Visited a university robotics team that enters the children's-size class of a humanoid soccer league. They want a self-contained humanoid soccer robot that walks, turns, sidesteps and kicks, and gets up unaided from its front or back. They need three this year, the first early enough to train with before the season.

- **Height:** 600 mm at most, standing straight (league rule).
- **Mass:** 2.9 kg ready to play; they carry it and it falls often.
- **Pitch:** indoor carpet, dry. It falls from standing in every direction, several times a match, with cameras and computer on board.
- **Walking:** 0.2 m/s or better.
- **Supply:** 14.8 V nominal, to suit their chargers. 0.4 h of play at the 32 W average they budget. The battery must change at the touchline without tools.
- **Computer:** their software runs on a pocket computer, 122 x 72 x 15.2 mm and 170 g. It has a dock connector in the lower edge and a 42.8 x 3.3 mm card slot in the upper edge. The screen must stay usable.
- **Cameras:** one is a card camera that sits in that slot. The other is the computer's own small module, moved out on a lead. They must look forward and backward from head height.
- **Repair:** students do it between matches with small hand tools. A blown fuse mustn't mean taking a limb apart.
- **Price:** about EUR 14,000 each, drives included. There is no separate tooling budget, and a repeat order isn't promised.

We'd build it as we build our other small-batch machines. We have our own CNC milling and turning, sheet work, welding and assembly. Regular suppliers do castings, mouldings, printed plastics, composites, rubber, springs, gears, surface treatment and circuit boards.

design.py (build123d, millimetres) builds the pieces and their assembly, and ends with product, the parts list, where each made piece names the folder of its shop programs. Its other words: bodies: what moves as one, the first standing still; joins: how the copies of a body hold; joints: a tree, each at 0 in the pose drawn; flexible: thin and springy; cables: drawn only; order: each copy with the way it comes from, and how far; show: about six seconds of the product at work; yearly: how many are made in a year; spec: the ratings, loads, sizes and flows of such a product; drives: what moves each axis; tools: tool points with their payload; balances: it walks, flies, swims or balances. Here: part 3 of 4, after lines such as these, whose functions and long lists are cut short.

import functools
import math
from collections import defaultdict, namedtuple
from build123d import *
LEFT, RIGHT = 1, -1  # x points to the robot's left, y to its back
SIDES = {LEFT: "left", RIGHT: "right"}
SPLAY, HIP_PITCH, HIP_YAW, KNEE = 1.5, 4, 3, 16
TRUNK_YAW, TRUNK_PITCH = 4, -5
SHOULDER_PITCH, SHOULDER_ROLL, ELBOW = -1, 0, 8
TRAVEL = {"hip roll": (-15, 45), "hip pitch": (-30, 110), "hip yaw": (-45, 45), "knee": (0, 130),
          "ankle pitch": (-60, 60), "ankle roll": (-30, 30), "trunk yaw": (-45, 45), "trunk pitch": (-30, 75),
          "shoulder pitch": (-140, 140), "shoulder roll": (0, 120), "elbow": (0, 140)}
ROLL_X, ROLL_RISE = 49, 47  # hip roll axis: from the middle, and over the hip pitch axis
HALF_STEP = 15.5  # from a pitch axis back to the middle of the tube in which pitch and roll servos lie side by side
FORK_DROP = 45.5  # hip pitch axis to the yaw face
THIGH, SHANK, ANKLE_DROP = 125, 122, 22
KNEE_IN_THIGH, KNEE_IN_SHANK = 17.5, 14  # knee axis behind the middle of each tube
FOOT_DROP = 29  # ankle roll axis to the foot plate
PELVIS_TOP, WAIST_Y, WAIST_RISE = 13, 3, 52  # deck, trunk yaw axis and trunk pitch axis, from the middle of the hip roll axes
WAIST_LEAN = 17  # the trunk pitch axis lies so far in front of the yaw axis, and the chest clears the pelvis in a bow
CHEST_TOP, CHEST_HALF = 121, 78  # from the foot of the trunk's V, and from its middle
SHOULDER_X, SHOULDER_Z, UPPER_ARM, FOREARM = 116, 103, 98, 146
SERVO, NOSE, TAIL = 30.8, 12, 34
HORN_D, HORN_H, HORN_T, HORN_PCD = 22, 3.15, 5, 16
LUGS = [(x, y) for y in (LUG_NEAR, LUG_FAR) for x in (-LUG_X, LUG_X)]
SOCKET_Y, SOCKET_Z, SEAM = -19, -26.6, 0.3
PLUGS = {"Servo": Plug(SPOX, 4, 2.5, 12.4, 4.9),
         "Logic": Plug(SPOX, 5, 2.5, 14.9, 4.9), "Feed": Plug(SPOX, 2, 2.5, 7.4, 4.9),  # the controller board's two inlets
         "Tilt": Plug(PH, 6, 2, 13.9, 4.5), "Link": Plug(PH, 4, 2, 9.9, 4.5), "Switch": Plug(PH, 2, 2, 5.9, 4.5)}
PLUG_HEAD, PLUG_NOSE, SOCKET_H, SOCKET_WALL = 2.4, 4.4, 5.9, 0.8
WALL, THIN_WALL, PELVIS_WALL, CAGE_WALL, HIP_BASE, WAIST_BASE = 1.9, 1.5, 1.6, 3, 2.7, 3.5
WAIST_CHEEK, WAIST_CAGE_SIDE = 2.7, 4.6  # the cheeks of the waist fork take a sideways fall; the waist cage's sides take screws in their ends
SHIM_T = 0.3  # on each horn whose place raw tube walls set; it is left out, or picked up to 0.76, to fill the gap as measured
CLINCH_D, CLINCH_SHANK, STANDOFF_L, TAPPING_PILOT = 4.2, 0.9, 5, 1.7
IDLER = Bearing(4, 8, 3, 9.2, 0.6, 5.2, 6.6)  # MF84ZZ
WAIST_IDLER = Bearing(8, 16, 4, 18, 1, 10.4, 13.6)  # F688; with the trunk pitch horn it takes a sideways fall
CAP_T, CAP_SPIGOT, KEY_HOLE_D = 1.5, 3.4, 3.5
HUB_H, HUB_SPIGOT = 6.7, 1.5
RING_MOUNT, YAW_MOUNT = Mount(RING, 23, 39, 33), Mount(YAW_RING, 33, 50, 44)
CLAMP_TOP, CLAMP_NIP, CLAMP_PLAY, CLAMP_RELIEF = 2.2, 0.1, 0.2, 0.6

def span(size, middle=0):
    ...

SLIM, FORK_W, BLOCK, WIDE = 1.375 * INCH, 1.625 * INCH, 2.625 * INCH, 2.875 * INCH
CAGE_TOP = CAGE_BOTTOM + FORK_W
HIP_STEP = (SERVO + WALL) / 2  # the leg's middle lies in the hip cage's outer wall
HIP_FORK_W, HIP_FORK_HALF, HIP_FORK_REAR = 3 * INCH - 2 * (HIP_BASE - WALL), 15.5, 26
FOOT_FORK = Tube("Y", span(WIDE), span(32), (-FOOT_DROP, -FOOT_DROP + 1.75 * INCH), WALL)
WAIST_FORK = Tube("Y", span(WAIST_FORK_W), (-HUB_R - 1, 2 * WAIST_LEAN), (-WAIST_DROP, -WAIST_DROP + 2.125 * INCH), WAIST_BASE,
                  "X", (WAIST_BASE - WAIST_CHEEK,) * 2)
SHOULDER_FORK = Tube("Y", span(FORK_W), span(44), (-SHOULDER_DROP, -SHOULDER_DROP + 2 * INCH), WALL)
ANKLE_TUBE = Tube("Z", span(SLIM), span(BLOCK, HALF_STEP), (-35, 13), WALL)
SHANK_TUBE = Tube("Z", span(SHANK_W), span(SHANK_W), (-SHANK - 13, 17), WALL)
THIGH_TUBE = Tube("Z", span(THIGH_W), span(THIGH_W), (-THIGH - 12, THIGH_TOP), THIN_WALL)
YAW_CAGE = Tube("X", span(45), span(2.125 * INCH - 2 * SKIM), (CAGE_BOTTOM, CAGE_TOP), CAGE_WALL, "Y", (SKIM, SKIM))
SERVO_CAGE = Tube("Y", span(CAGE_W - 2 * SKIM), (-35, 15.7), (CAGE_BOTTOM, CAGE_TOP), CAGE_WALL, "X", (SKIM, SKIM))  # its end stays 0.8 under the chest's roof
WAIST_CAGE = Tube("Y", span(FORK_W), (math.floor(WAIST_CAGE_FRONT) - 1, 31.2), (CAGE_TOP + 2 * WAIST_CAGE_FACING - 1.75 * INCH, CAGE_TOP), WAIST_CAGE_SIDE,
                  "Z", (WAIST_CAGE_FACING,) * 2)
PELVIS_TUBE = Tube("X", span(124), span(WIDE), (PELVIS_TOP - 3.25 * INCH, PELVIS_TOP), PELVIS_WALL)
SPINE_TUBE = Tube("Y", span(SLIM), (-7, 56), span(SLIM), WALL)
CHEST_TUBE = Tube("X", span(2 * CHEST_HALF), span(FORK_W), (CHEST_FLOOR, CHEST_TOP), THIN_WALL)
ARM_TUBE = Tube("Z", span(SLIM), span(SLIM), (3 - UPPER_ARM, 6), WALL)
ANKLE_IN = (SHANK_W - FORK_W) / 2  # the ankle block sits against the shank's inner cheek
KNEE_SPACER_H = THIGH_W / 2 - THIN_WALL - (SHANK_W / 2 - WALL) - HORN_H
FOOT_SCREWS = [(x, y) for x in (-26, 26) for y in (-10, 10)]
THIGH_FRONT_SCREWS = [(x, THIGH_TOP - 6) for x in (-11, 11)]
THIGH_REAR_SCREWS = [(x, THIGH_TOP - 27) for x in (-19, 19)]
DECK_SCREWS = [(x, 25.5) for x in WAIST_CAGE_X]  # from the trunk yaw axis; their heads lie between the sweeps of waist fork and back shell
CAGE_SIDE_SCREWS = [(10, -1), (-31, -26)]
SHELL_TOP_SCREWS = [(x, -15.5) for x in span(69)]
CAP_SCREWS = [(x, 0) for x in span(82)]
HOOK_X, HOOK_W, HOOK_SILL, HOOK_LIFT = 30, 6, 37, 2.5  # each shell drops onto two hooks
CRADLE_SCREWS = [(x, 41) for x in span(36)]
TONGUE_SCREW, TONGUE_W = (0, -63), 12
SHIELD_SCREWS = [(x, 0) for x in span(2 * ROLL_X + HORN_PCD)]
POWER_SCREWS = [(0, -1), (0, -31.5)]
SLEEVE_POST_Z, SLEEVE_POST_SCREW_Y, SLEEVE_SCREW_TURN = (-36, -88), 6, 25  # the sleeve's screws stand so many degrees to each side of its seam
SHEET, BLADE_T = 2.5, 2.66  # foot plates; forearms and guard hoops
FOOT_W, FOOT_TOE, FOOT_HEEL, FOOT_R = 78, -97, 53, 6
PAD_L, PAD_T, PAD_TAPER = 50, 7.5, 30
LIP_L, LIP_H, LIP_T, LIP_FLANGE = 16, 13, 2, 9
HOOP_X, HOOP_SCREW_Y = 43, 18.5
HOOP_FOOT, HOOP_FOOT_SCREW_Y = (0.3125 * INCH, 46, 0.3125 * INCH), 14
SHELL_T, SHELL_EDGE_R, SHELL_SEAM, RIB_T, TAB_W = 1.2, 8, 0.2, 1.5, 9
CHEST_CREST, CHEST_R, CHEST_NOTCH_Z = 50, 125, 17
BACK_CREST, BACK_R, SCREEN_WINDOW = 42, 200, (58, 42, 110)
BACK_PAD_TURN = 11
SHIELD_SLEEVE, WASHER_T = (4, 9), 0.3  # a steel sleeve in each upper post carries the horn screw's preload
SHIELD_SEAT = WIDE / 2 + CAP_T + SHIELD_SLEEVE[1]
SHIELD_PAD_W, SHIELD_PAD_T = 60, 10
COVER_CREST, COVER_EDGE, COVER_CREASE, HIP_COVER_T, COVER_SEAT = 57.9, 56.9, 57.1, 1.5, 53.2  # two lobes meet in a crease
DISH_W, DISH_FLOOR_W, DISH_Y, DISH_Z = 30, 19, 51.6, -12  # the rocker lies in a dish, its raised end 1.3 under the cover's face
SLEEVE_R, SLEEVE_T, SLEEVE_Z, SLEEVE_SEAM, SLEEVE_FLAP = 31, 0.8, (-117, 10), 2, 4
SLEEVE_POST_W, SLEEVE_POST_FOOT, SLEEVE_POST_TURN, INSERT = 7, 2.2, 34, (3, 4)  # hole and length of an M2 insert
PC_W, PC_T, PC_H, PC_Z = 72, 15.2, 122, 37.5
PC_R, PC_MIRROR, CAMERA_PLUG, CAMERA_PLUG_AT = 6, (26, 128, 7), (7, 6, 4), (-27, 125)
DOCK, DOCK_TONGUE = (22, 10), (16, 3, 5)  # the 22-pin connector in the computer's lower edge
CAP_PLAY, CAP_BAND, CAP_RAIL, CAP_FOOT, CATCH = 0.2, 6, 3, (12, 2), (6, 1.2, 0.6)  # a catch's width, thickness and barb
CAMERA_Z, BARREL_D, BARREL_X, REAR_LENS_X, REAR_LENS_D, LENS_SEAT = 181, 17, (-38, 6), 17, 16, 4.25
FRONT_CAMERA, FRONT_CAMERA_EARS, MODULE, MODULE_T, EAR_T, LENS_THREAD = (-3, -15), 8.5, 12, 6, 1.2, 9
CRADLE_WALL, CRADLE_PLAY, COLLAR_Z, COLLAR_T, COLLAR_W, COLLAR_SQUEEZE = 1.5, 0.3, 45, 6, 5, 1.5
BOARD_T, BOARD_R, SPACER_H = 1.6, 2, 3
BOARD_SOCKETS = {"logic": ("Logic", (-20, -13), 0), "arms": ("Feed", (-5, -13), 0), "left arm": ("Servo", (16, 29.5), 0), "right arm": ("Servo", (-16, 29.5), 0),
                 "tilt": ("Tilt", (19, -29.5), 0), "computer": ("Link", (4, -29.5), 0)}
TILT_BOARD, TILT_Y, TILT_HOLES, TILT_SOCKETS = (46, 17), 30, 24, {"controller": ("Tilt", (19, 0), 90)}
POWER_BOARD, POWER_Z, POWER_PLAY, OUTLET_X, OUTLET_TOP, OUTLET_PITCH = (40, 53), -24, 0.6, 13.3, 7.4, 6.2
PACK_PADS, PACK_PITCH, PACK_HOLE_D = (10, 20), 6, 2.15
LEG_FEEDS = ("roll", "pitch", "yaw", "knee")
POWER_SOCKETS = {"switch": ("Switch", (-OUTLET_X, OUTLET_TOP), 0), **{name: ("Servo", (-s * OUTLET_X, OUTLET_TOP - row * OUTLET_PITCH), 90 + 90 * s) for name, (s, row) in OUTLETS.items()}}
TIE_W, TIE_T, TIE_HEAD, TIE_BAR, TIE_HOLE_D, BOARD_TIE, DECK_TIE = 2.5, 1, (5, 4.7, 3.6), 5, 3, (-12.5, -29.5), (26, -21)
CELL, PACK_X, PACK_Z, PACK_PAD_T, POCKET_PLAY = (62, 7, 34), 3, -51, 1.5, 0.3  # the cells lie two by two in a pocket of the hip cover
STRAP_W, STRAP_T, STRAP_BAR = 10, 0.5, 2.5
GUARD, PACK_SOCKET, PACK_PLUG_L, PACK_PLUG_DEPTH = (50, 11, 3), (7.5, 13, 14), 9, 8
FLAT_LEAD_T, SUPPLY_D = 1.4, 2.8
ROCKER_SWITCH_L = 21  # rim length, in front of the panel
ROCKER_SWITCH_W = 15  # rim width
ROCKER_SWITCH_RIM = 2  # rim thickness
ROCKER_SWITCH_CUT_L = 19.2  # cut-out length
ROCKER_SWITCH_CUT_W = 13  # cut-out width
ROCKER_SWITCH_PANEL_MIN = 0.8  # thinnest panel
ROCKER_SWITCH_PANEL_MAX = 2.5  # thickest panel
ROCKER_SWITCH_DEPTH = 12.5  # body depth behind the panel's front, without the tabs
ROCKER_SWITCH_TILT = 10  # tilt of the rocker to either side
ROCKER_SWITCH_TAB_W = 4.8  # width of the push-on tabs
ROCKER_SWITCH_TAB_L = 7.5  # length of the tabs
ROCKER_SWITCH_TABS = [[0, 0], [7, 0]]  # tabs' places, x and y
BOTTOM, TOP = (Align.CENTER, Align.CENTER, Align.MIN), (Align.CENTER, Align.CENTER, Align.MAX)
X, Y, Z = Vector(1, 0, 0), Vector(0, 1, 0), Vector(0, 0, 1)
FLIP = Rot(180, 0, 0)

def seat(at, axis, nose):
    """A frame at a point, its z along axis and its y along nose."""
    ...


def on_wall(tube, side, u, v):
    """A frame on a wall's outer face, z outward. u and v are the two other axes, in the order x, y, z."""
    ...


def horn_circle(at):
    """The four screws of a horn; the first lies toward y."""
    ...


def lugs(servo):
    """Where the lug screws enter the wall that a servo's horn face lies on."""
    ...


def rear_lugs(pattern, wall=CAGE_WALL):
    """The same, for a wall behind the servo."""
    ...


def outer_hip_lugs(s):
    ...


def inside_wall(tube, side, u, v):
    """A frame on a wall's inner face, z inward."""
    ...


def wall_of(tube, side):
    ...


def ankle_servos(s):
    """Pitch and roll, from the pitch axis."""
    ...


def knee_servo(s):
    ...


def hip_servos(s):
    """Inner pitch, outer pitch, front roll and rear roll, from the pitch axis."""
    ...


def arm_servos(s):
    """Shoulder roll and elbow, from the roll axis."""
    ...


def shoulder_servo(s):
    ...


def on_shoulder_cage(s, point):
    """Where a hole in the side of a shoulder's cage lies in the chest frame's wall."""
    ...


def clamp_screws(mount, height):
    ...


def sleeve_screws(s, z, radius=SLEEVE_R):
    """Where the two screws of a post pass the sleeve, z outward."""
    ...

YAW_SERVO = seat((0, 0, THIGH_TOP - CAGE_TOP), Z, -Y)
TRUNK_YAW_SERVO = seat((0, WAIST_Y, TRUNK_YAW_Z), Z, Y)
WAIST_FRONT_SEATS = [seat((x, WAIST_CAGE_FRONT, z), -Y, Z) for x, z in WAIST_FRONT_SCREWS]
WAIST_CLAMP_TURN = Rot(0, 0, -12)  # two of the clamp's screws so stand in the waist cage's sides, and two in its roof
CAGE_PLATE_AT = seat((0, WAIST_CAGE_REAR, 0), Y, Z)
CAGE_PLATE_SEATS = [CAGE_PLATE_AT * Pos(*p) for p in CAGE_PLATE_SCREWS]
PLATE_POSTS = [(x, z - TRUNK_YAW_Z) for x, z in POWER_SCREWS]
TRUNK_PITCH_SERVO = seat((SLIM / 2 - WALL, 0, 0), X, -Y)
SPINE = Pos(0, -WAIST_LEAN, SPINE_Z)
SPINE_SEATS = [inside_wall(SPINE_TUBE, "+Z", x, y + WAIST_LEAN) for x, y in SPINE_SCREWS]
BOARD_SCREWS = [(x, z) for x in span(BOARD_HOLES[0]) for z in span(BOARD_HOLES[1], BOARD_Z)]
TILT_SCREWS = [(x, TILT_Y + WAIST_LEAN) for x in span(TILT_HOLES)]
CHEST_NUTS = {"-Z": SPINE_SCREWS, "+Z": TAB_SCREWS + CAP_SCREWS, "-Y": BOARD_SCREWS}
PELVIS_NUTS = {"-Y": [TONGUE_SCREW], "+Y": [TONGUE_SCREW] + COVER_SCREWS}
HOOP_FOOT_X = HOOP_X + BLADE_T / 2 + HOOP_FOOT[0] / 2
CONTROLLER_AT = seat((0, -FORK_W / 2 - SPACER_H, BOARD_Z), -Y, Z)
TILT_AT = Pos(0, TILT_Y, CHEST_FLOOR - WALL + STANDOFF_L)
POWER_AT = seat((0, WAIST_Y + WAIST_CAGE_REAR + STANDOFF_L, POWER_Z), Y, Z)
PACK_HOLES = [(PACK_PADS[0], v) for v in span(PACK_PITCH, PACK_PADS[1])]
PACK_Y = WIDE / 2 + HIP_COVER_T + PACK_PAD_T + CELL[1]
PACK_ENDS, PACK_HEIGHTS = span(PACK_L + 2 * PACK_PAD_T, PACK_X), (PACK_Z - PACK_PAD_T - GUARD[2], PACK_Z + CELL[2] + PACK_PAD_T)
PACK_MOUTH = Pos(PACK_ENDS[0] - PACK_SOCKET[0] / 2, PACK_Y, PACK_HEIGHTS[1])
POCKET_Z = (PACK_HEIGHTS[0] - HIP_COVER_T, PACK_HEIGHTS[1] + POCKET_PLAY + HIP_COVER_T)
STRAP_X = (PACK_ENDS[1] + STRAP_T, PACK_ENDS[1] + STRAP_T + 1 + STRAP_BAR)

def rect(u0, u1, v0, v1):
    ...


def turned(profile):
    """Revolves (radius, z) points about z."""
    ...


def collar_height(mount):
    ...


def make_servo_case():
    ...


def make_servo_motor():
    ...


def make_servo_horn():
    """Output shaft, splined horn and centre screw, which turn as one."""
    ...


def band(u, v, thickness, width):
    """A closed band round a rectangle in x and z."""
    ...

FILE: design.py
def make_pack_strap():
    """Shuts the pocket: it runs through the slots in roof and floor, and bears on the end of the pack."""
    return band(STRAP_X, POCKET_Z, STRAP_T, STRAP_W)


def make_cable_tie():
    """Runs round a bar under z = 0, and round the leads that lie on it."""
    with BuildPart() as part:
        add(band(span(TIE_BAR), (-BOARD_T, FLAT_LEAD_T), TIE_T, TIE_W))
        with Locations((0, 0, FLAT_LEAD_T)):
            Box(*TIE_HEAD, align=BOTTOM)
    return part.part

def make_rocker_switch_housing():
    with BuildPart() as housing:
        with Locations((0, 0, ROCKER_SWITCH_RIM / 2)):
            Box(ROCKER_SWITCH_L, ROCKER_SWITCH_W, ROCKER_SWITCH_RIM)
        fillet(housing.edges().filter_by(Axis.Z), 1)
        chamfer(housing.faces().sort_by(Axis.Z)[-1].edges(), 0.5)
        with Locations((0, 0, -ROCKER_SWITCH_DEPTH / 2)):
            Box(ROCKER_SWITCH_CUT_L - 0.3, ROCKER_SWITCH_CUT_W - 0.3, ROCKER_SWITCH_DEPTH)
        with BuildSketch(Plane.XZ):  # snap wedges at both ends; their slopes take every panel thickness
            end = ROCKER_SWITCH_CUT_L / 2 - 0.2
            Polygon((end, -ROCKER_SWITCH_PANEL_MIN), (end + 0.75, -ROCKER_SWITCH_PANEL_MAX - 0.4), (end, -ROCKER_SWITCH_DEPTH * 0.65), align=None)
            mirror(about=Plane.YZ)
        extrude(amount=ROCKER_SWITCH_CUT_W * 0.22, both=True)
        with Locations((0, 0, -2.5 - ROCKER_SWITCH_L / 10)):  # well for the rocker
            Box(ROCKER_SWITCH_CUT_L - 2.3, ROCKER_SWITCH_CUT_W - 1.7, ROCKER_SWITCH_L, align=(Align.CENTER, Align.CENTER, Align.MIN), mode=Mode.SUBTRACT)
        with Locations(Location((0, 0, ROCKER_SWITCH_RIM / 2), (90, 0, 0))):
            Cylinder(0.65, ROCKER_SWITCH_CUT_W - 0.8, mode=Mode.SUBTRACT)  # the rocker's pivots snap in here
        with Locations(*[(x, y, -ROCKER_SWITCH_DEPTH - ROCKER_SWITCH_TAB_L / 2) for x, y in ROCKER_SWITCH_TABS]):
            Box(0.8, ROCKER_SWITCH_TAB_W, ROCKER_SWITCH_TAB_L)
        with Locations(*[Location((x, y, -ROCKER_SWITCH_DEPTH - ROCKER_SWITCH_TAB_L * 0.6), (0, 90, 0)) for x, y in ROCKER_SWITCH_TABS]):
            Cylinder(ROCKER_SWITCH_TAB_W / 7, 2, mode=Mode.SUBTRACT)
    return housing.part


def make_rocker_switch_rocker():
    r, slope = ROCKER_SWITCH_CUT_L / 2 - 1.3, math.tan(math.radians(ROCKER_SWITCH_TILT))
    top = ROCKER_SWITCH_RIM / 2 + 0.3  # height of the V's bottom above the pivot
    with BuildPart() as level:
        with BuildSketch(Plane.XZ):
            Circle(r)
            Polygon((0, top), (r, top + r * slope), (r, -2), (-r, -2), (-r, top + r * slope), align=None, mode=Mode.INTERSECT)
        extrude(amount=ROCKER_SWITCH_CUT_W / 2 - 1, both=True)
        with Locations(Location((0, 0, 0), (90, 0, 0))):
            Cylinder(0.6, ROCKER_SWITCH_CUT_W - 0.9)
        with BuildSketch(Plane(Location((0.55 * r, 0, top + 0.55 * r * slope), (0, -ROCKER_SWITCH_TILT, 0)))):
            Rectangle(r * 0.4, 0.6)  # I: on
        extrude(amount=-0.2, mode=Mode.SUBTRACT)
        with BuildSketch(Plane(Location((-0.55 * r, 0, top + 0.55 * r * slope), (0, ROCKER_SWITCH_TILT, 0)))):
            Circle(r * 0.2)  # O: off
            Circle(r * 0.2 - 0.5, mode=Mode.SUBTRACT)
        extrude(amount=-0.2, mode=Mode.SUBTRACT)
    with BuildPart() as rocker:  # drawn off, its O end pressed
        with Locations(Location((0, 0, ROCKER_SWITCH_RIM / 2), (0, -ROCKER_SWITCH_TILT, 0))):
            add(level.part)
    return rocker.part


# ======================================================================== standard parts
def pan_screw(d, length, head_d, head_t):
    with BuildPart() as part:
        turned([(0, -length), (d / 2, -length), (d / 2, 0), (head_d / 2, 0), (head_d / 2, 0.45 * head_t), (0.3 * head_d, head_t), (0, head_t)])
    return part.part


def sunk_screw(d, length):
    head = 2.24 * d
    with BuildPart() as part:
        turned([(0, -length), (d / 2, -length), (d / 2, (d - head) / 2), (head / 2, 0), (0, 0)])
    return part.part


def ring(bore, outside, height):
    with BuildPart() as part:
        turned(rect(bore / 2, outside / 2, 0, height))
    return part.part


def make_nut():
    """M2.5 with a nylon insert."""
    with BuildPart() as part:
        with BuildSketch():
            RegularPolygon(2.5, 6, major_radius=False)
        extrude(amount=2)
        Cylinder(2.3, 2.75, align=BOTTOM)
        Hole(1.25)
    return part.part


def make_insert():
    with BuildPart() as part:
        turned(rect(1, INSERT[0] / 2, -INSERT[1], 0))
    return part.part


def make_clinch_nut():
    with BuildPart() as part:
        turned([(1.25, -CLINCH_SHANK), (CLINCH_D / 2, -CLINCH_SHANK), (CLINCH_D / 2, 0), (3.15, 0), (3.15, 1.5), (1.25, 1.5)])
    return part.part


# ======================================================================== where the links stand
def leg_frames(s, pelvis):
    """Hip cage, hip fork, thigh, shank, ankle and foot; the ankle's two angles lay the sole flat."""
    hip = pelvis * Pos(s * ROLL_X, 0, 0) * Rot(0, -s * SPLAY, 0) * Pos(s * HIP_STEP, -HALF_STEP, -ROLL_RISE)
    hip_fork = hip * Rot(-HIP_PITCH, 0, 0)
    thigh = hip_fork * Rot(0, 0, s * HIP_YAW)
    shank = thigh * Pos(0, KNEE_IN_THIGH, -THIGH) * Rot(KNEE, 0, 0) * Pos(0, -KNEE_IN_SHANK, 0)
    up = way(shank.inverse(), Z)
    pitch, roll = math.degrees(math.atan2(-up.Y, up.Z)), math.degrees(math.asin(up.X))
    ankle = shank * Pos(-s * ANKLE_IN, 0, -SHANK) * Rot(pitch, 0, 0)
    return hip, hip_fork, thigh, shank, ankle, ankle * Pos(0, HALF_STEP, -ANKLE_DROP) * Rot(0, roll, 0), pitch, roll


def point(frame, at=(0, 0, 0)):
    return (frame * Pos(*at)).position


def way(frame, direction):
    return point(frame, direction) - frame.position


def listed(vector):
    return [round(v, 5) for v in vector]


PELVIS = Pos(0, 0, FOOT_DROP + SHEET + PAD_T - leg_frames(LEFT, Pos())[5].position.Z)
WAIST = PELVIS * Pos(0, WAIST_Y, WAIST_RISE) * Rot(0, 0, TRUNK_YAW) * Pos(0, -WAIST_LEAN, 0)
CHEST = WAIST * Rot(TRUNK_PITCH, 0, 0) * SPINE.inverse()
FRAMES = {"pelvis": PELVIS, "rocker": PELVIS, "waist": WAIST, "chest": CHEST}
for s, side in SIDES.items():
    FRAMES.update(zip((f"{side} {link}" for link in ("hip", "hip fork", "thigh", "shank", "ankle", "foot")), leg_frames(s, PELVIS)))
    FRAMES[f"{side} shoulder"] = CHEST * Pos(s * SHOULDER_X, 0, SHOULDER_Z) * Rot(-SHOULDER_PITCH, 0, 0)
    FRAMES[f"{side} arm"] = FRAMES[f"{side} shoulder"] * Rot(0, -s * SHOULDER_ROLL, 0)
    FRAMES[f"{side} forearm"] = FRAMES[f"{side} arm"] * Pos(0, 0, -UPPER_ARM) * Rot(-ELBOW, 0, 0)


# ======================================================================== building up: places, bodies, joins and order
PLACES, BODIES = defaultdict(list), {name: [] for name in FRAMES}
JOINS, JOINTS, DRIVES, GROUPS, CABLES = [], [], [], [], []
Servo = namedtuple("Servo", "body at case horn parts plugging")
CLEAR, PLUG_PULL = 30, PLUG_HEAD + PLUG_NOSE + 1  # how far a screw or cap is drawn off, and a plug
PITCH_GRIP, ROLL_GRIP = HIP_FORK_W / 2 - (HIP_STEP + SLIM / 2 - WALL + HORN_H), WIDE / 2 - (BLOCK / 2 - WALL + HORN_H)  # from a horn to its cap


def place(piece, body, at=Location()):
    """Sets a copy into a link, in that link's coordinates, and gives its name."""
    PLACES[piece].append(FRAMES[body] * at)
    BODIES[body].append(f"{piece}-{len(PLACES[piece])}")
    return BODIES[body][-1]


def put(copies, body, direction, travel=CLEAR):
    return {"put": copies, "from": listed(way(FRAMES[body], direction)), "travel": travel}


def first(piece, body, at=Location()):
    return {"put": [place(piece, body, at)]}


def group(name, steps):
    GROUPS.append({"group": name, "steps": steps})
    return f"@{name}"


def fit(piece, body, *seats):
    """Copies that go in along their own z."""
    return put([place(piece, body, at) for at in seats], body, way(seats[0], Z))


def seen_from(body, other, at):
    return FRAMES[body].inverse() * FRAMES[other] * at


def servo(kind, body, at, moves, plugs, clock=Z):
    """The horn belongs to the link that it moves, and its first hole lies toward that link's given axis. plugs: the sides on which leads are plugged in."""
    face = seen_from(moves, body, at)
    case, motor = place(f"{kind} case", body, at), place(f"{kind} motor", body, at)
    horn = place(f"{kind} horn", moves, seat(face.position, way(face, Z), clock))
    plugging = [{**fit("Servo plug", body, socket(at, direction)), "travel": PLUG_PULL} for direction in plugs]
    JOINS.extend([step["put"][0], case, "press"] for step in plugging)  # the plug's friction lock
    return Servo(body, at, case, horn, [case, motor, horn], plugging)


def socket(at, direction):
    side = math.copysign(1, way(at, X).dot(direction))
    return at * seat((side * SERVO / 2, SOCKET_Y, SOCKET_Z), side * X, Y)


def horn_top(unit):
    """The link that a horn belongs to, and the horn's face in it."""
    body = next(name for name, copies in BODIES.items() if unit.horn in copies)
    piece, number = unit.horn.rsplit("-", 1)
    return body, FRAMES[body].inverse() * PLACES[piece][int(number) - 1] * Pos(0, 0, HORN_H)


def lug_screws(unit):
    return fit("Lug screw", unit.body, *lugs(unit.at))


def capped(unit, grip=WALL, screw="Horn screw", spare=None):
    """Cap and screws over a cheek; the hole toward spare waits for the shield's screw."""
    body, face = horn_top(unit)
    cap = face * Pos(0, 0, grip)
    holes = [h for h in horn_circle(cap * Pos(0, 0, CAP_T)) if spare is None or (h.position - cap.position).dot(spare) < 1]
    return [fit("Horn cap", body, cap), fit(screw, body, *holes)]


def shimmed(unit, way_in, grip, spare=None):
    """One horn of a pair: its shim slides in between horn and cheek once the pair stands in its place."""
    body, face = horn_top(unit)
    return [put([place("Horn shim", body, face)], body, way_in), *capped(unit, grip, spare=spare)]


def bearing(kind, body, inner_body, at, housing):
    outer = place(f"{kind} outer ring", body, at)
    inner = place(f"{kind} inner ring", inner_body, seen_from(inner_body, body, at))
    JOINS.append([outer, housing, "press"])
    return put([outer, inner], body, way(at, Z))


def pin(piece, body, cheek_body, at, idler=IDLER):
    return fit(piece, body, seen_from(body, cheek_body, at * Pos(0, 0, idler.flange_t)))


def caged(cage, kind, body, at, moves, plugs, clock=Y):
    """A servo in its cage, with hub, ring bearing, clamp and collar, and the steps that build it. Only the outer ring is pressed, on its own flange."""
    tube, mount, size = {"Servo cage": (SERVO_CAGE, RING_MOUNT, "Ring"), "Yaw cage": (YAW_CAGE, YAW_MOUNT, "Yaw"), "Waist cage": (WAIST_CAGE, YAW_MOUNT, "Yaw")}[cage]
    steps = [first(cage, body, at)]
    frame, top = steps[0]["put"][0], at * Pos(0, 0, CAGE_TOP) * (WAIST_CLAMP_TURN if cage == "Waist cage" else Location())
    unit = servo(kind, body, at, moves, plugs, clock)
    face = horn_top(unit)[1]
    foot = face * Pos(0, 0, SHIM_T)
    steps += [put(unit.parts, body, way(at, -Y), 60), fit("Cage lug screw", body, *[at * p for p in rear_lugs(LUGS[:2] if cage == "Yaw cage" else LUGS, wall_of(tube, "-Z"))])]
    if cage == "Yaw cage":
        steps.append(fit("Cage centre screw", body, at * rear_lugs([(0, 0)])[0]))
    steps += [fit("Horn shim", moves, face), fit(f"{size} hub", moves, foot), bearing(f"{size} bearing", body, moves, top, frame),
              fit("Ring clamp" if mount == RING_MOUNT else "Bearing clamp", body, top), fit("Lug screw", body, *[top * p for p in clamp_screws(mount, CLAMP_TOP)]),
              fit(f"{size} collar", moves, foot * Pos(0, 0, HUB_H - collar_height(mount)))]
    return unit, frame, steps


def hub_screws(unit, base, screw):
    body, face = horn_top(unit)
    return {**fit(screw, body, *horn_circle(face * Pos(0, 0, SHIM_T + HUB_H + base))), "travel": 60}


def clinched(frame, body, seats, way_out):
    """Nuts that are brought in through the tube's end and pressed into its wall from within."""
    nuts = [place("Clinch nut", body, at) for at in seats]
    JOINS.extend([nut, frame, "press"] for nut in nuts)
    return {"put": nuts, "path": [listed(way(FRAMES[body] * seats[0], 3 * Z)), listed(way(FRAMES[body], way_out))]}


def standoffs(piece, frame, body, seats, travel=CLEAR):
    """Clinch standoffs, pressed through a wall from the side where their heads lie flush."""
    posts = [place(piece, body, at) for at in seats]
    JOINS.extend([post, frame, "press"] for post in posts)
    return put(posts, body, way(seats[0], -Z), travel)


def on_board(board, spot):
    """The foot of a socket; its pins lie along the board's x if it isn't turned."""
    _, (x, y), turn = spot
    return board * Pos(x, y, BOARD_T) * Rot(0, 0, turn + 90)


def filled(name, body, at, sockets):
    """A board with its sockets soldered on, and the steps that plug its leads in."""
    steps, plugging = [first(name, body, at)], []
    for spot in sockets.values():
        steps.append(fit(f"{spot[0]} socket", body, on_board(at, spot)))
        plugging.append({**fit(f"{spot[0]} plug", body, on_board(at, spot) * Pos(0, 0, SOCKET_H + PLUG_HEAD)), "travel": 6})
        JOINS.extend([[steps[-1]["put"][0], steps[0]["put"][0], "solder"], [plugging[-1]["put"][0], steps[-1]["put"][0], "press"]])
    return group(name.lower(), steps), plugging


def tied(body, at, anchor):
    JOINS.append([tie := place("Cable tie", body, at), anchor, "tie"])
    return {"put": [tie], "in_place": "tied"}


def joint(name, side, on, moves, at, axis, stands_at, *units):
    """Where two servos share an axis, their torques add up, and the master is listed for both"""
    strong = units[0].case.startswith("Servo")
    peak = (3.63 if strong else 1) * len(units)  # stall torques, the DX-117's at the 16 V of a fresh pack; the servos bear a fifth of it for long
    full = f"{side} {name}".strip()
    JOINTS.append({"name": full, "type": "hinge", "on": on, "moves": moves, "at": listed(point(FRAMES[moves], at)), "axis": listed(way(FRAMES[on], axis)),
                   "range": [round(end - stands_at, 1) for end in TRAVEL[name]]})
    DRIVES.append({"joint": full, "by": [units[0].case, units[0].horn], "rated": round(peak / 5, 2), "peak": peak, "speed": 460 if strong else 400})


def build_leg(s):
    side = SIDES[s]
    hip, hip_fork, thigh, shank, ankle, foot = (f"{side} {link}" for link in ("hip", "hip fork", "thigh", "shank", "ankle", "foot"))
    out, outer_wall, (ankle_pitch, ankle_roll) = s * X, "+X" if s == LEFT else "-X", leg_frames(s, PELVIS)[6:]

    sole, across = Pos(0, 0, -FOOT_DROP - SHEET), Rot(0, 0, 90)
    toe_cheek = across * on_wall(FOOT_FORK, "-X", 0, 0)
    steps = [first("Foot fork", foot, across)]
    steps += [bearing("Idler bearing", foot, ankle, toe_cheek, steps[0]["put"][0]), put([plate := place("Foot plate", foot, sole)], foot, -Z),
              fit("Foot screw", foot, *[sole * Pos(y, x) * FLIP for x, y in FOOT_SCREWS]),
              {**fit("Foot nut", foot, *[Pos(y, x, WALL - FOOT_DROP) for x, y in FOOT_SCREWS]), "travel": 50},
              fit("Sole pad", foot, *[sole * Pos(0, y) * FLIP for y in (FOOT_TOE + PAD_L / 2, FOOT_HEEL - PAD_L / 2)])]
    JOINS.extend([pad, plate, "glue"] for pad in steps[-1]["put"])
    if s == LEFT:
        steps.append(fit("Toe lip", foot, Pos(-FOOT_W / 2, FOOT_TOE + 3 + LIP_L / 2, -FOOT_DROP)))
        JOINS.append([steps[-1]["put"][0], plate, "glue"])
    foot_done = group(foot, steps)

    pitch = servo("Servo", ankle, ankle_servos(s)[0], shank, [-Y])
    roll = servo("Servo", ankle, ankle_servos(s)[1], foot, [out])
    steps = [first(f"Ankle carrier {side}", ankle)]
    steps += [standoffs("Pin standoff", steps[0]["put"][0], ankle, [at], 15)
              for at in (on_wall(ANKLE_TUBE, "-Y", 0, -ANKLE_DROP) * FLIP, inside_wall(ANKLE_TUBE, outer_wall, 0, 0) * FLIP)]
    steps += [put(pitch.parts, ankle, Z, 60), lug_screws(pitch), put(roll.parts, ankle, -Z, 60), lug_screws(roll), *pitch.plugging, *roll.plugging,
              put([foot_done], ankle, -Z, 60), *capped(roll), pin("Foot pin", ankle, foot, toe_cheek)]
    ankle_done = group(ankle, steps)

    knee = servo("Servo", shank, knee_servo(s), thigh, [Z, -Z])
    ankle_cheek = on_wall(SHANK_TUBE, outer_wall, 0, -SHANK)
    steps = [first(f"Shank {side}", shank)]
    steps += [standoffs("Pin standoff", steps[0]["put"][0], shank, [inside_wall(SHANK_TUBE, outer_wall, KNEE_IN_SHANK, 0) * FLIP], 15),
              bearing("Idler bearing", shank, ankle, ankle_cheek, steps[0]["put"][0]), put(knee.parts, shank, Y, 60), lug_screws(knee), *knee.plugging,
              fit("Knee spacer", thigh, horn_top(knee)[1]), put([ankle_done], shank, -Z, 60), *capped(pitch), pin("Ankle pin", ankle, shank, ankle_cheek)]
    shank_done = group(shank, steps)

    yaw, cage, steps = caged("Yaw cage", "Servo", thigh, YAW_SERVO, hip_fork, [X, -X])
    cage_done = group(f"{cage} filled", steps)
    knee_cheek = on_wall(THIGH_TUBE, outer_wall, KNEE_IN_THIGH, -THIGH)
    plugging = [{"put": step["put"], "path": [listed(way(FRAMES[thigh], move)) for move in (PLUG_PULL * flank, -CLEAR * Y, CLEAR * flank)]}
                for step, flank in zip(yaw.plugging, (X, -X))]  # in by a window of the thigh, and back along the servo's side
    steps = [first(f"Thigh {side}", thigh)]
    steps += [bearing("Idler bearing", thigh, shank, knee_cheek, steps[0]["put"][0]), put([cage_done], thigh, Z, 60),
              fit("Frame screw", thigh, *[on_wall(THIGH_TUBE, "-Y", *p) for p in THIGH_FRONT_SCREWS]),
              fit("Frame screw", thigh, *[on_wall(THIGH_TUBE, "+Y", *p) for p in THIGH_REAR_SCREWS]), *plugging,
              fit(f"Hip fork {side}", hip_fork, Location()), hub_screws(yaw, HIP_BASE, "Hub screw"), put([shank_done], thigh, -Z, 60),
              *capped(knee, KNEE_SPACER_H + THIN_WALL, "Knee screw"), pin("Ankle pin", shank, thigh, knee_cheek)]
    thigh_done = group(thigh, steps)

    inner, outer, front, rear = (servo("Servo", hip, spot, moves, plugs) for spot, moves, plugs in
                                 zip(hip_servos(s), (hip_fork, hip_fork, "pelvis", "pelvis"), ([-Y], [Y, -Y], [-out], [out, -out])))
    hip_done = group(hip, [first(f"Hip cage {side}", hip), put(outer.parts, hip, out), {**fit("Lug screw", hip, *outer_hip_lugs(s)), "travel": 45},
                           fit("Frame screw", hip, *[outer.at * Pos(*p) for p in LUGS]),  # they hold the gear cover's lugs
                           put(inner.parts, hip, Z, 90), lug_screws(inner), put(front.parts, hip, Z, 50), lug_screws(front), put(rear.parts, hip, Z, 50), lug_screws(rear),
                           *inner.plugging, *outer.plugging, *front.plugging, *rear.plugging])
    leg_done = group(f"{side} leg", [{"put": [thigh_done]}, put([hip_done], hip, Z, 70), *shimmed(inner, -Y, PITCH_GRIP), *shimmed(outer, -Y, PITCH_GRIP)])

    joint("hip roll", side, "pelvis", hip, (-s * HIP_STEP, HALF_STEP, ROLL_RISE), -s * Y, SPLAY, front, rear)
    joint("hip pitch", side, hip, hip_fork, (0, 0, 0), -X, HIP_PITCH, inner, outer)
    joint("hip yaw", side, hip_fork, thigh, (0, 0, -FORK_DROP), s * Z, HIP_YAW, yaw)
    joint("knee", side, thigh, shank, (0, KNEE_IN_SHANK, 0), X, KNEE, knee)
    joint("ankle pitch", side, shank, ankle, (0, 0, 0), X, ankle_pitch, pitch)
    joint("ankle roll", side, ankle, foot, (0, 0, 0), s * Y, s * ankle_roll, roll)

    # Four feeds, each for two servos; each leaves the power board at its side, hangs in a loop between the legs, and passes under the hip cage
    def feed(name, *onward):
        k = LEG_FEEDS.index(name)
        lead(*off_the_board(f"{side} {name}", s), via("pelvis", s, (19 - k, 25 + k, -58 - k), -Z - X / 2), via("pelvis", s, (10 - k, 19 + k, -62 - k), -X - Y / 2),
             via("pelvis", s, (7 - k, 15 + 1.6 * k, -53), Z + X), via(hip, s, (-36, 30 + 1.6 * k, -5), X), *onward)

    def down_the_hip(gap):
        return (via(hip, s, (-5, 30 + gap, -12), X - Z), via(hip, s, (11 + gap, 20, -20), -Y), via(hip, s, (13 + gap, -4, -22), -Y), via(hip_fork, s, (21 + gap, -12, -28), X - Z),
                via(hip_fork, s, (29 + gap, 0, -37), Y), via(hip_fork, s, (32 + gap, 24, -43), -Z), via(thigh, s, (32 + gap, 19, -57), -Z))

    def down_the_shank(gap):
        return (via(shank, s, (-8 + gap, 10, -50), -Z), via(shank, s, (-13 + gap, 12, -78), -Z), via(shank, s, (0, 6, -91 + gap), X), via(shank, s, (12 - gap, -4, -84), -Y + Z),
                via(shank, s, (10 - gap, -22, -94), -Y - Z), via(ankle, s, (12 - gap, -33, 0), -Z))

    feed("roll", via(hip, s, (-4, 31, -4), X), via(hip, s, (10, 31, 10), Z), via(hip, s, (11, 25, 24), Z - Y), port(rear, out, True))
    feed("pitch", via(hip, s, (-4, 33, -6), X), via(hip, s, (7, 34, 4), Z), port(outer, Y, True))
    feed("yaw", *down_the_hip(0), via(thigh, s, (24, 17, -72), -Z), port(yaw, out, True))
    feed("knee", *down_the_hip(1.6), via(thigh, s, (25, 10, -70), -Z), via(thigh, s, (25, 2, -90), -Z - Y), via(thigh, s, (22, -11, -96), -Y),
         via(thigh, s, (15, -21, -97), -X), via(thigh, s, (9, -12, -97), Y), port(knee, Z, True))
    lead(port(rear, -out), via(hip, s, (-41, 15.5, 19), -Y), port(front, -out, True))
    lead(port(outer, -Y), via(hip, s, (3, -23, 10), -Z), via(hip, s, (-3, -23, -10), -Z), port(inner, -Y, True))
    lead(port(yaw, -out), via(thigh, s, (-25, 15, -89), -Y - Z), via(thigh, s, (-21, -10, -96), -Y), via(thigh, s, (-6, -22, -97), X), via(thigh, s, (4, -14, -101), X + Y),
         via(shank, s, (16, -6, 20), -Z + X), via(shank, s, (16.5, -2, 0), -Z), via(shank, s, (12, 2, -28), -Z), *down_the_shank(2)[:-1], via(ankle, s, (15, -30, -2), -Z),
         via(ankle, s, (19.6, -19, -15), Y), via(ankle, s, (19.6, 6, -14), Y), via(ankle, s, (20.5, 17, -8), Y + Z), port(roll, out, True))
    lead(port(knee, -Z), *down_the_shank(0), port(pitch, -Y, True))
    return [put([leg_done], "pelvis", out, 80), *shimmed(front, out, ROLL_GRIP, spare=out), *shimmed(rear, out, ROLL_GRIP)]


def build_arm(s):
    side = SIDES[s]
    shoulder, arm, forearm = (f"{side} {link}" for link in ("shoulder", "arm", "forearm"))
    out = s * X
    pitch, cage, steps = caged("Servo cage", "Arm servo", "chest", shoulder_servo(s), shoulder, [Y, -Y], Z)
    into_chest = [put([group(f"{cage} filled", steps)], "chest", out, 60)]
    into_chest += [fit("Frame screw", "chest", *[on_wall(CHEST_TUBE, wall, *on_shoulder_cage(s, p)) for p in CAGE_SIDE_SCREWS]) for wall in ("-Y", "+Y")] + pitch.plugging

    roll = servo("Arm servo", arm, arm_servos(s)[0], shoulder, [X, -X])
    elbow = servo("Arm servo", arm, arm_servos(s)[1], forearm, [-Y])
    inner_wall = "-X" if s == LEFT else "+X"
    steps = [first(f"Arm frame {side}", arm), put(roll.parts, arm, Z, 50), lug_screws(roll), put(elbow.parts, arm, -Z, 50), lug_screws(elbow), *roll.plugging, *elbow.plugging,
             fit("Forearm", forearm, horn_top(elbow)[1]), *capped(elbow, BLADE_T)]
    for z in SLEEVE_POST_Z:
        post = [first("Sleeve post", arm, Pos(0, 0, z) * Rot(0, 0, 90 - 90 * s))]
        post += [fit("Sleeve insert", arm, at * Pos(0, 0, -0.1)) for at in sleeve_screws(s, z, SLEEVE_R - SLEEVE_T)]
        JOINS.extend([step["put"][0], post[0]["put"][0], "press"] for step in post[1:])  # set hot
        steps += [put([group(f"{post[0]['put'][0]} filled", post)], arm, -out),
                  fit("Frame screw", arm, *[on_wall(ARM_TUBE, inner_wall, y, z) * Pos(0, 0, SLEEVE_POST_FOOT) for y in span(2 * SLEEVE_POST_SCREW_Y)])]
    arm_done = group(arm, steps)

    bracket = Location(Plane((0, 0, 0), x_dir=Y, z_dir=out))
    cheek = bracket * on_wall(SHOULDER_FORK, "-X", 0, 0)
    steps = [first("Shoulder fork", shoulder, bracket)]
    fork_done = group(shoulder, steps + [bearing("Idler bearing", shoulder, arm, cheek, steps[0]["put"][0])])
    sleeve, liner = place(f"Arm sleeve {side}", arm), place(f"Sleeve liner {side}", arm)
    JOINS.append([sleeve, liner, "glue"])  # the frame's corner posts only sink into the foam
    lined = group(f"{side} sleeve", [{"put": [sleeve]}, put([liner], arm, -Z, 110)])
    onto_chest = [put([fork_done], "chest", out), hub_screws(pitch, WALL, "Shoulder screw"), put([arm_done], arm, out, 60), *capped(roll), pin("Fork pin", arm, shoulder, cheek),
                  put([lined], arm, out, 80), *[fit("Frame screw", arm, at) for z in SLEEVE_POST_Z for at in sleeve_screws(s, z)]]

    joint("shoulder pitch", side, "chest", shoulder, (0, 0, 0), -X, SHOULDER_PITCH, pitch)
    joint("shoulder roll", side, shoulder, arm, (0, 0, 0), -s * Y, SHOULDER_ROLL, roll)
    joint("elbow", side, arm, forearm, (0, 0, 0), -X, ELBOW, elbow)

    lead(board_port("chest", f"{side} arm"), via("chest", s, (24, -39, 104), X - Z / 2), via("chest", s, (42, -33, 90), X - Z), port(pitch, -Y, True))
    lead(port(pitch, Y), via("chest", s, (58, 24, 76), X), via("chest", s, (70, 19.5, 71), X - Y), via(arm, s, (-28, 2, -24), -Y), via(arm, s, (-14, -23, -25.5), X),
         via(arm, s, (9, -26, -19), Z), via(arm, s, (-4, -26, -12), -X), via(arm, s, (-19.5, -20.5, -18), Y / 2 - X),
         via(arm, s, (-26, -15, -19), Y), port(roll, -out, True))
    lead(port(roll, out), via(arm, s, (20, 2, -36), -Z), via(arm, s, (10, 5, -45), -X), via(arm, s, (-6, -15, -55), -Y), via(arm, s, (-7, -20, -68), -Z), port(elbow, -Y, True))
    return into_chest, onto_chest


def via(body, s, spot, direction):
    """A point of a cable in a link, given for the left side."""
    return [body, listed(point(FRAMES[body], (s * spot[0], *spot[1:]))), listed(way(FRAMES[body], (s * direction.X, direction.Y, direction.Z)).normalized())]


def port(unit, direction, arriving=False):
    plug = socket(unit.at, direction)
    return via(unit.body, LEFT, tuple(plug.position), way(plug, -Z if arriving else Z))


def board_port(body, name, arriving=False):
    """The back of a plug on the power board, or on one of the chest's two boards."""
    board, sockets = (POWER_AT, POWER_SOCKETS) if body == "pelvis" else (TILT_AT, TILT_SOCKETS) if name in TILT_SOCKETS else (CONTROLLER_AT, BOARD_SOCKETS)
    back = on_board(board, sockets[name]) * Pos(0, 0, SOCKET_H + PLUG_HEAD)
    return via(body, LEFT, tuple(back.position), way(back, -Z if arriving else Z))


def off_the_board(name, s, toward=-Z):
    """The first points of a lead from the power board: out of its plug, and in a bow to the side, which leaves the fuses free."""
    _, back, z = point(on_board(POWER_AT, POWER_SOCKETS[name]), (0, 0, SOCKET_H + PLUG_HEAD))
    r = 3.2 * FLAT_LEAD_T
    return board_port("pelvis", name), via("pelvis", s, (OUTLET_X + r, back + r, z), X), via("pelvis", s, (OUTLET_X + 2 * r, back - 1, z + toward.Z), toward / 2 - Y)


def lead(*through, finish="black rubber", d=FLAT_LEAD_T):
    """A flat lead is drawn round, at its thickness; the ties at the slack loops of the limbs are left out"""
    CABLES.append({"d": d, "finish": finish, "through": list(through)})

def build_chest():
    """Chest frame with its holders, boards, shoulder drives, computer and head."""
    steps = [first("Chest frame", "chest")]
    steps += [clinched(steps[0]["put"][0], "chest", [inside_wall(CHEST_TUBE, side, *p) for p in nuts], 130 * X) for side, nuts in CHEST_NUTS.items()]
    feet = [Pos(s * HOOP_FOOT_X, 0, CHEST_TOP) for s in SIDES]
    cradle, collar, dock = place("Computer cradle", "chest"), place("Computer collar", "chest", Pos(0, 0, COLLAR_Z)), place("Dock plug", "chest")
    steps += [fit("Hoop foot", "chest", *feet),
              {**fit("Hoop foot screw", "chest", *[f * Pos(0, y, -THIN_WALL) * FLIP for f in feet for y in span(2 * HOOP_FOOT_SCREW_Y)]), "travel": 110},
              put([group("cradle", [{"put": [cradle]}, put([collar], "chest", Z)])], "chest", X, 130),
              fit("Tapping screw", "chest", *[on_wall(CHEST_TUBE, "-Y", *p) for p in CRADLE_SCREWS]), put([dock], "chest", -Z)]
    pitch, spine = servo("Servo", "chest", SPINE * TRUNK_PITCH_SERVO, "waist", [-Z]), place("Spine", "chest", SPINE)
    shelf = standoffs("Board standoff", spine, "chest", [SPINE * inside_wall(SPINE_TUBE, "+Z", *p) * FLIP for p in TILT_SCREWS])
    steps += [put([group("spine", [{"put": [spine]}, shelf])], "chest", -Z), {**fit("Spine screw", "chest", *[SPINE * p for p in SPINE_SEATS]), "travel": 45},
              put(pitch.parts, "chest", -Y, 60), lug_screws(pitch), *pitch.plugging]
    arms = [build_arm(s) for s in SIDES]
    steps += [step for into_chest, _ in arms for step in into_chest]

    controller, plugging = filled("Controller board", "chest", CONTROLLER_AT, BOARD_SOCKETS)
    posts = [on_wall(CHEST_TUBE, "-Y", *p) for p in BOARD_SCREWS]
    steps += [fit("Board spacer", "chest", *posts), put([controller], "chest", -Y), fit("Board screw", "chest", *[p * Pos(0, 0, SPACER_H + BOARD_T) for p in posts]), *plugging,
              tied("chest", CONTROLLER_AT * Pos(*BOARD_TIE, BOARD_T), "Controller board-1")]
    tilt, plugging = filled("Tilt board", "chest", TILT_AT, TILT_SOCKETS)
    steps += [put([tilt], "chest", Y), fit("Tab screw", "chest", *[TILT_AT * Pos(x, 0, BOARD_T) for x, _ in TILT_SCREWS]), *plugging]

    module, lens = seat((*FRONT_CAMERA, CAMERA_Z), -Y, Z), seat((REAR_LENS_X, 0, CAMERA_Z), Y, Z)
    computer, cap, card, head, mount = (place(name, "chest") for name in ("Computer", "Computer cap", "Camera card", "Camera head", "Camera mount"))
    head_steps = [{"put": [card, head, place("Camera barrel", "chest", lens)]}, fit("Rear lens", "chest", lens), put([mount], "chest", -Y), fit("Front camera", "chest", module),
                  fit("Tapping screw", "chest", *[module * Pos(x, 0, EAR_T) for x in span(2 * FRONT_CAMERA_EARS)]), fit("Wide converter", "chest", module * Pos(0, 0, MODULE_T))]
    eye = place("Camera plug", "chest", Pos(CAMERA_PLUG_AT[0], -PC_T / 2, CAMERA_PLUG_AT[1]))
    JOINS.extend([[collar, cradle, "glue"], [dock, cradle, "glue"], [mount, card, "glue"], [card, cap, "snap"]])
    JOINS.extend([piece, computer, "press"] for piece in (collar, dock, card, eye))  # the friction of foam and contacts
    steps += [put([computer], "chest", Z, 100), put([cap], "chest", Z, 50), fit("Tab screw", "chest", *[Pos(*p, CHEST_TOP + CAP_FOOT[1]) for p in CAP_SCREWS]),
              put([group("head", head_steps)], "chest", Z, 50), put([eye], "chest", -Y)]
    for s in SIDES:
        hoop = seat((s * (HOOP_X - BLADE_T / 2), 0, CHEST_TOP), s * X, Z)
        steps += [put([place("Guard hoop", "chest", hoop)], "chest", Z, 100),
                  fit("Hoop screw", "chest", *[hoop * Pos(u, HOOP_FOOT[2] / 2, BLADE_T + HOOP_FOOT[0]) for u in span(2 * HOOP_SCREW_Y)])]

    lead(board_port("chest", "tilt"), via("chest", LEFT, (27, -38.5, 52), X + Z / 2), via("chest", LEFT, (43.5, -24, 62), Y), via("chest", LEFT, (43.5, 20, 62), Y),
         via("chest", LEFT, (30, 30, 58), -X), board_port("chest", "controller", True))
    lead(board_port("chest", "computer"), via("chest", LEFT, (2, -39, 42), -Z), via("chest", LEFT, (0, -30, 37), Y), via("chest", LEFT, (0, -15, 35), Y), via("chest", LEFT, (0, -DOCK[1] / 2, 35), Y))
    lead(via("chest", LEFT, (FRONT_CAMERA[0], FRONT_CAMERA[1] - MODULE_T / 2, CAMERA_Z - MODULE / 2), -Z), via("chest", LEFT, (-22, -18, 164), -X), via("chest", LEFT, (-34, -12, 146), -Z),
         via("chest", LEFT, (CAMERA_PLUG_AT[0], -PC_T / 2 - CAMERA_PLUG[1] / 4, CAMERA_PLUG_AT[1] + CAMERA_PLUG[2] / 2), -Z), finish="red plastic")
    return group("chest", steps), pitch, [step for _, onto_chest in arms for step in onto_chest]


def build_supply():
    """The hip cover with the switch, and the pack in its pocket; the last steps are those of a change of packs."""
    cover = place("Hip cover", "pelvis")
    panel = Location(Plane((0, DISH_Y, 0), x_dir=-Z, z_dir=Y))
    pivot = panel * Pos(0, 0, ROCKER_SWITCH_RIM / 2)
    switch = [place("Switch housing", "pelvis", panel), place("Switch rocker", "rocker", pivot * Rot(0, 2 * ROCKER_SWITCH_TILT, 0) * pivot.inverse() * panel)]
    JOINS.append([switch[0], cover, "snap"])
    JOINTS.append({"name": "power switch", "type": "hinge", "on": "pelvis", "moves": "rocker", "at": listed((PELVIS * pivot).position), "axis": listed(way(pivot, Y)),
                   "range": [-2 * ROCKER_SWITCH_TILT, 0], "holds_by": switch})

    foot = Pos(PACK_X, PACK_Y, PACK_Z)
    bed, blanket = (place("Pack pad", "pelvis", seat((PACK_X, PACK_Y + e * CELL[1], sum(PACK_HEIGHTS) / 2), e * Y, Z)) for e in (-1, 1))
    cells = [place("Cell", "pelvis", foot * Pos(x, y)) for y in span(CELL[1]) for x in span(CELL[0])]
    lid, sole = (place("Guard pad", "pelvis", foot * Pos(0, 0, z)) for z in (CELL[2], -PACK_PAD_T))
    nose, tail = (place("End pad", "pelvis", foot * seat((e * CELL[0], 0, CELL[2] / 2), e * X, Z)) for e in (-1, 1))
    guard = place("Pack guard", "pelvis", Pos(PACK_X, PACK_Y, PACK_HEIGHTS[0]))
    outlet, plug, strap = place("Pack socket", "pelvis", PACK_MOUTH), place("Pack plug", "pelvis", PACK_MOUTH), place("Pack strap", "pelvis", Pos(0, PACK_Y))
    layers = [(piece, Y) for piece in (*cells, lid, sole, blanket)] + [(guard, -Z), (tail, X), (nose, -X), (outlet, -X)]
    pack = group("pack", [{"put": [bed]}, *[put([piece], "pelvis", side) for piece, side in layers]])
    taped = zip([bed, bed, *cells, *cells[:2], sole, *cells[:2], nose], [*cells, blanket, blanket, lid, sole, guard, nose, tail, outlet])
    JOINS.extend([a, b, "glue"] for a, b in taped)  # double-sided tape
    JOINS.append([strap, cover, "tie"])  # closed by its hooks and loops
    JOINS.append([plug, outlet, "press"])  # the friction of its contacts

    mouth, keel = PACK_MOUTH.position, PACK_HEIGHTS[0] + GUARD[2] / 2
    for y, hole, finish in zip(span(PACK_PITCH, PACK_Y), PACK_HOLES, ("black rubber", "red plastic")):
        lead(via("pelvis", LEFT, (PACK_X - GUARD[0] / 2, y, keel), -X), via("pelvis", LEFT, (mouth.X + 3 * SUPPLY_D, y, keel), -X),
             via("pelvis", LEFT, (mouth.X, y, keel + 3 * SUPPLY_D), Z), via("pelvis", LEFT, (mouth.X, y, mouth.Z - PACK_SOCKET[2]), Z), finish=finish, d=SUPPLY_D)
        pad = point(POWER_AT, (*hole, BOARD_T))
        lead(via("pelvis", LEFT, (mouth.X, y, mouth.Z + PACK_PLUG_L), Z), via("pelvis", LEFT, (mouth.X + 10, y, 4), X), via("pelvis", LEFT, (-28, y + 1, pad.Z), X),
             via("pelvis", LEFT, (pad.X - 9, y + 1, pad.Z), X), via("pelvis", LEFT, (pad.X, y - 8, pad.Z), -Y), via("pelvis", LEFT, tuple(pad), -Y), finish=finish, d=SUPPLY_D)
    for (drop, _), u in zip(ROCKER_SWITCH_TABS, span(PLUGS["Switch"].pitch, POWER_SOCKETS["switch"][1][0])):
        tab = Vector(ROCKER_SWITCH_TAB_W / 2, DISH_Y - ROCKER_SWITCH_DEPTH - 0.6 * ROCKER_SWITCH_TAB_L, -drop)
        contact = point(POWER_AT, (u, OUTLET_TOP, BOARD_T + SOCKET_H + PLUG_HEAD))
        lead(via("pelvis", LEFT, tuple(tab), X), via("pelvis", LEFT, (12, 42, tab.Z), X + Y), via("pelvis", LEFT, (34, 50, tab.Z / 2 - 2), X),  # slack to lift the cover off
             via("pelvis", LEFT, (34, 41, tab.Z / 4 - 6), -X), via("pelvis", LEFT, (contact.X + 6, 38.5, tab.Z / 4 - 7.5), -X), via("pelvis", LEFT, (contact.X, 35, contact.Z + 4), -Z),
             via("pelvis", LEFT, tuple(contact), -Y), d=1)
    return [put([group("hip cover", [{"put": [cover]}, put(switch, "pelvis", Y)])], "pelvis", Y),
            fit("Cover screw", "pelvis", *[seat((x, COVER_SEAT, z), Y, Z) for x, z in PELVIS_NUTS["+Y"]]),
            put([pack], "pelvis", X, 150), {"put": [strap], "in_place": "tied"}, put([plug], "pelvis", Z, 12)]


def build_robot():
    chest_done, pitch, onto_chest = build_chest()

    # Pelvis with the trunk yaw drive and the power board
    yaw, cage, steps = caged("Waist cage", "Servo", "pelvis", TRUNK_YAW_SERVO, "waist", [X, -X])
    plate = [first("Cage plate", "pelvis", TRUNK_YAW_SERVO * CAGE_PLATE_AT)]
    plate.append(standoffs("Board standoff", plate[0]["put"][0], "pelvis", [TRUNK_YAW_SERVO * CAGE_PLATE_AT * Pos(*p) for p in PLATE_POSTS]))
    steps += [put([group("cage plate", plate)], "pelvis", Y), fit("Lug screw", "pelvis", *[TRUNK_YAW_SERVO * p * Pos(0, 0, WALL) for p in CAGE_PLATE_SEATS])]
    order = [first("Pelvis frame", "pelvis")]
    frame = order[0]["put"][0]
    power, plugging = filled("Power board", "pelvis", POWER_AT, POWER_SOCKETS)
    order += [clinched(frame, "pelvis", [inside_wall(PELVIS_TUBE, side, *p) for p in nuts], 110 * X) for side, nuts in PELVIS_NUTS.items()]
    order += [{"put": [group(f"{cage} filled", steps)], "path": [[0, 0, -10], [110, 0, 0]]},
              fit("Board screw", "pelvis", *[TRUNK_YAW_SERVO * p * Pos(0, 0, PELVIS_WALL) for p in WAIST_FRONT_SEATS]),
              fit("Board screw", "pelvis", *[on_wall(PELVIS_TUBE, "+Z", x, y + WAIST_Y) for x, y in DECK_SCREWS]), *yaw.plugging,
              put([power], "pelvis", Y), fit("Tab screw", "pelvis", *[POWER_AT * Pos(x, z - POWER_Z, BOARD_T) for x, z in POWER_SCREWS]), *plugging]
    deck_tie = Pos(-DECK_TIE[0] - TIE_BAR / 2, DECK_TIE[1], PELVIS_TOP - PELVIS_WALL) * FLIP
    order.append(tied("pelvis", deck_tie, frame))

    idler = on_wall(WAIST_FORK, "-X", 0, 0)
    steps = [first("Waist fork", "waist")]
    fork_done = group("waist", steps + [bearing("Waist bearing", "waist", "chest", idler, steps[0]["put"][0])])
    order += [put([fork_done], "waist", Z), hub_screws(yaw, WAIST_BASE, "Hub screw"), put([chest_done], "waist", Z, 40), *capped(pitch, WAIST_CHEEK),
              pin("Waist pin", "chest", "waist", idler, WAIST_IDLER)]
    order += [step for s in SIDES for step in build_leg(s)] + onto_chest
    joint("trunk yaw", "", "pelvis", "waist", (0, WAIST_LEAN, 0), Z, TRUNK_YAW, yaw)
    joint("trunk pitch", "", "waist", "chest", tuple(SPINE.position), X, TRUNK_PITCH, pitch)

    # Covers
    front, back = Location(), Rot(0, 0, 180)
    for name, turn, pads in (("Chest", front, [Pos(0, CHEST_R - CHEST_CREST) * Rot(0, 0, -90)]),
                             ("Back", back, [Pos(0, BACK_R - BACK_CREST) * Rot(0, 0, s * BACK_PAD_TURN - 90) for s in SIDES])):
        shell, foam = place(f"{name} shell", "chest", turn), [place(f"{name} pad", "chest", turn * p) for p in pads]
        JOINS.extend([pad, shell, "glue"] for pad in foam)
        padded = group(f"{name.lower()} cover", [{"put": [shell]}, put(foam, "chest", way(turn, Y), 60)])
        order += [{"put": [padded], "path": [listed(way(CHEST, HOOK_LIFT * Z)), listed(way(CHEST * turn, -60 * Y))]},
                  fit("Tab screw", "chest", *[turn * Pos(x, y, CHEST_TOP + RIB_T) for x, y in SHELL_TOP_SCREWS])]
    pad = place("Shield pad", "pelvis", Pos(0, 0, -SHIELD_PAD_T / 2))
    JOINS.append([pad, frame, "glue"])
    *seats, chin = [seat((x, -SHIELD_SEAT, z), -Y, Z) for x, z in SHIELD_SCREWS + [TONGUE_SCREW]]
    order += [put([pad], "pelvis", -Y), put([place("Pelvis shield", "pelvis")], "pelvis", -Y), fit("Shield sleeve", "pelvis", *[p * Pos(0, 0, -SHIELD_SLEEVE[1]) for p in seats]),
              fit("Shield washer", "pelvis", *seats), fit("Shield screw", "pelvis", *[p * Pos(0, 0, WASHER_T) for p in seats]), fit("Shield foot screw", "pelvis", chin)]

    # Three thin leads cross the waist. The two feeds are tied to deck and controller board, and wind between the ties with slack for both axes
    deck, tie = point(deck_tie, (0, 0, FLAT_LEAD_T / 2)), point(CONTROLLER_AT, (*BOARD_TIE, BOARD_T + FLAT_LEAD_T / 2))
    for name, k, finish in (("logic", 1, "black rubber"), ("arms", -1, "red plastic")):
        beside, x = Vector(0.8 * k, 0, 0), BOARD_SOCKETS[name][1][0]
        lead(*off_the_board(name, RIGHT, Z), via("pelvis", RIGHT, (24.5 - k, 8, 2), Z / 3 - Y),
             via("pelvis", LEFT, tuple(deck + beside), -Y), via("pelvis", RIGHT, (25.5 - k, -28 + k, 10.3), -X - Y), via("pelvis", RIGHT, (22 - k, -29 + k, 16), Z),
             via("chest", LEFT, (-19 + k, -36, -10), Z + X),
             via("chest", LEFT, (2, -36 + k, -3), X), via("chest", LEFT, (12 - k, -37, 7), Z),
             via("chest", LEFT, (0, -38 + k, 18), -X), via("chest", LEFT, (-15 + k, -35, 29), Z), via("chest", LEFT, tuple(tie + beside), Z),
             via("chest", LEFT, ((x + tie.X) / 2, -31, 57), Z / 2 - Y), via("chest", LEFT, (x, -38.5, 61), Z), board_port("chest", name, True), finish=finish)
    lead(*off_the_board("trunk", LEFT, Z), via("pelvis", LEFT, (23, -4, -21), -Y), port(yaw, X, True))
    lead(port(yaw, -X), via("pelvis", RIGHT, (23.5, -6, -19), Y + Z / 2), via("pelvis", RIGHT, (28, 19, 0), Y + Z), via("pelvis", RIGHT, (31, 25, 13), Z), via("pelvis", RIGHT, (14, 36, 24), -X),
         via("waist", LEFT, (14, 42, -26), X - Y),
         via("waist", LEFT, (6, 26, -27), -X), port(pitch, -Z, True))
    return order + build_supply()


ORDER = build_robot()

if __name__ == "__main__":
    servo_case, servo_motor, servo_horn = make_servo_case(), make_servo_motor(), make_servo_horn()
    pan = {length: pan_screw(2, length, 4, 1.6) for length in (4, 8, 10, 12, 14, 16)}
    big_pan = {length: pan_screw(2.5, length, 5, 2.1) for length in (5, 8, 14, 20)}
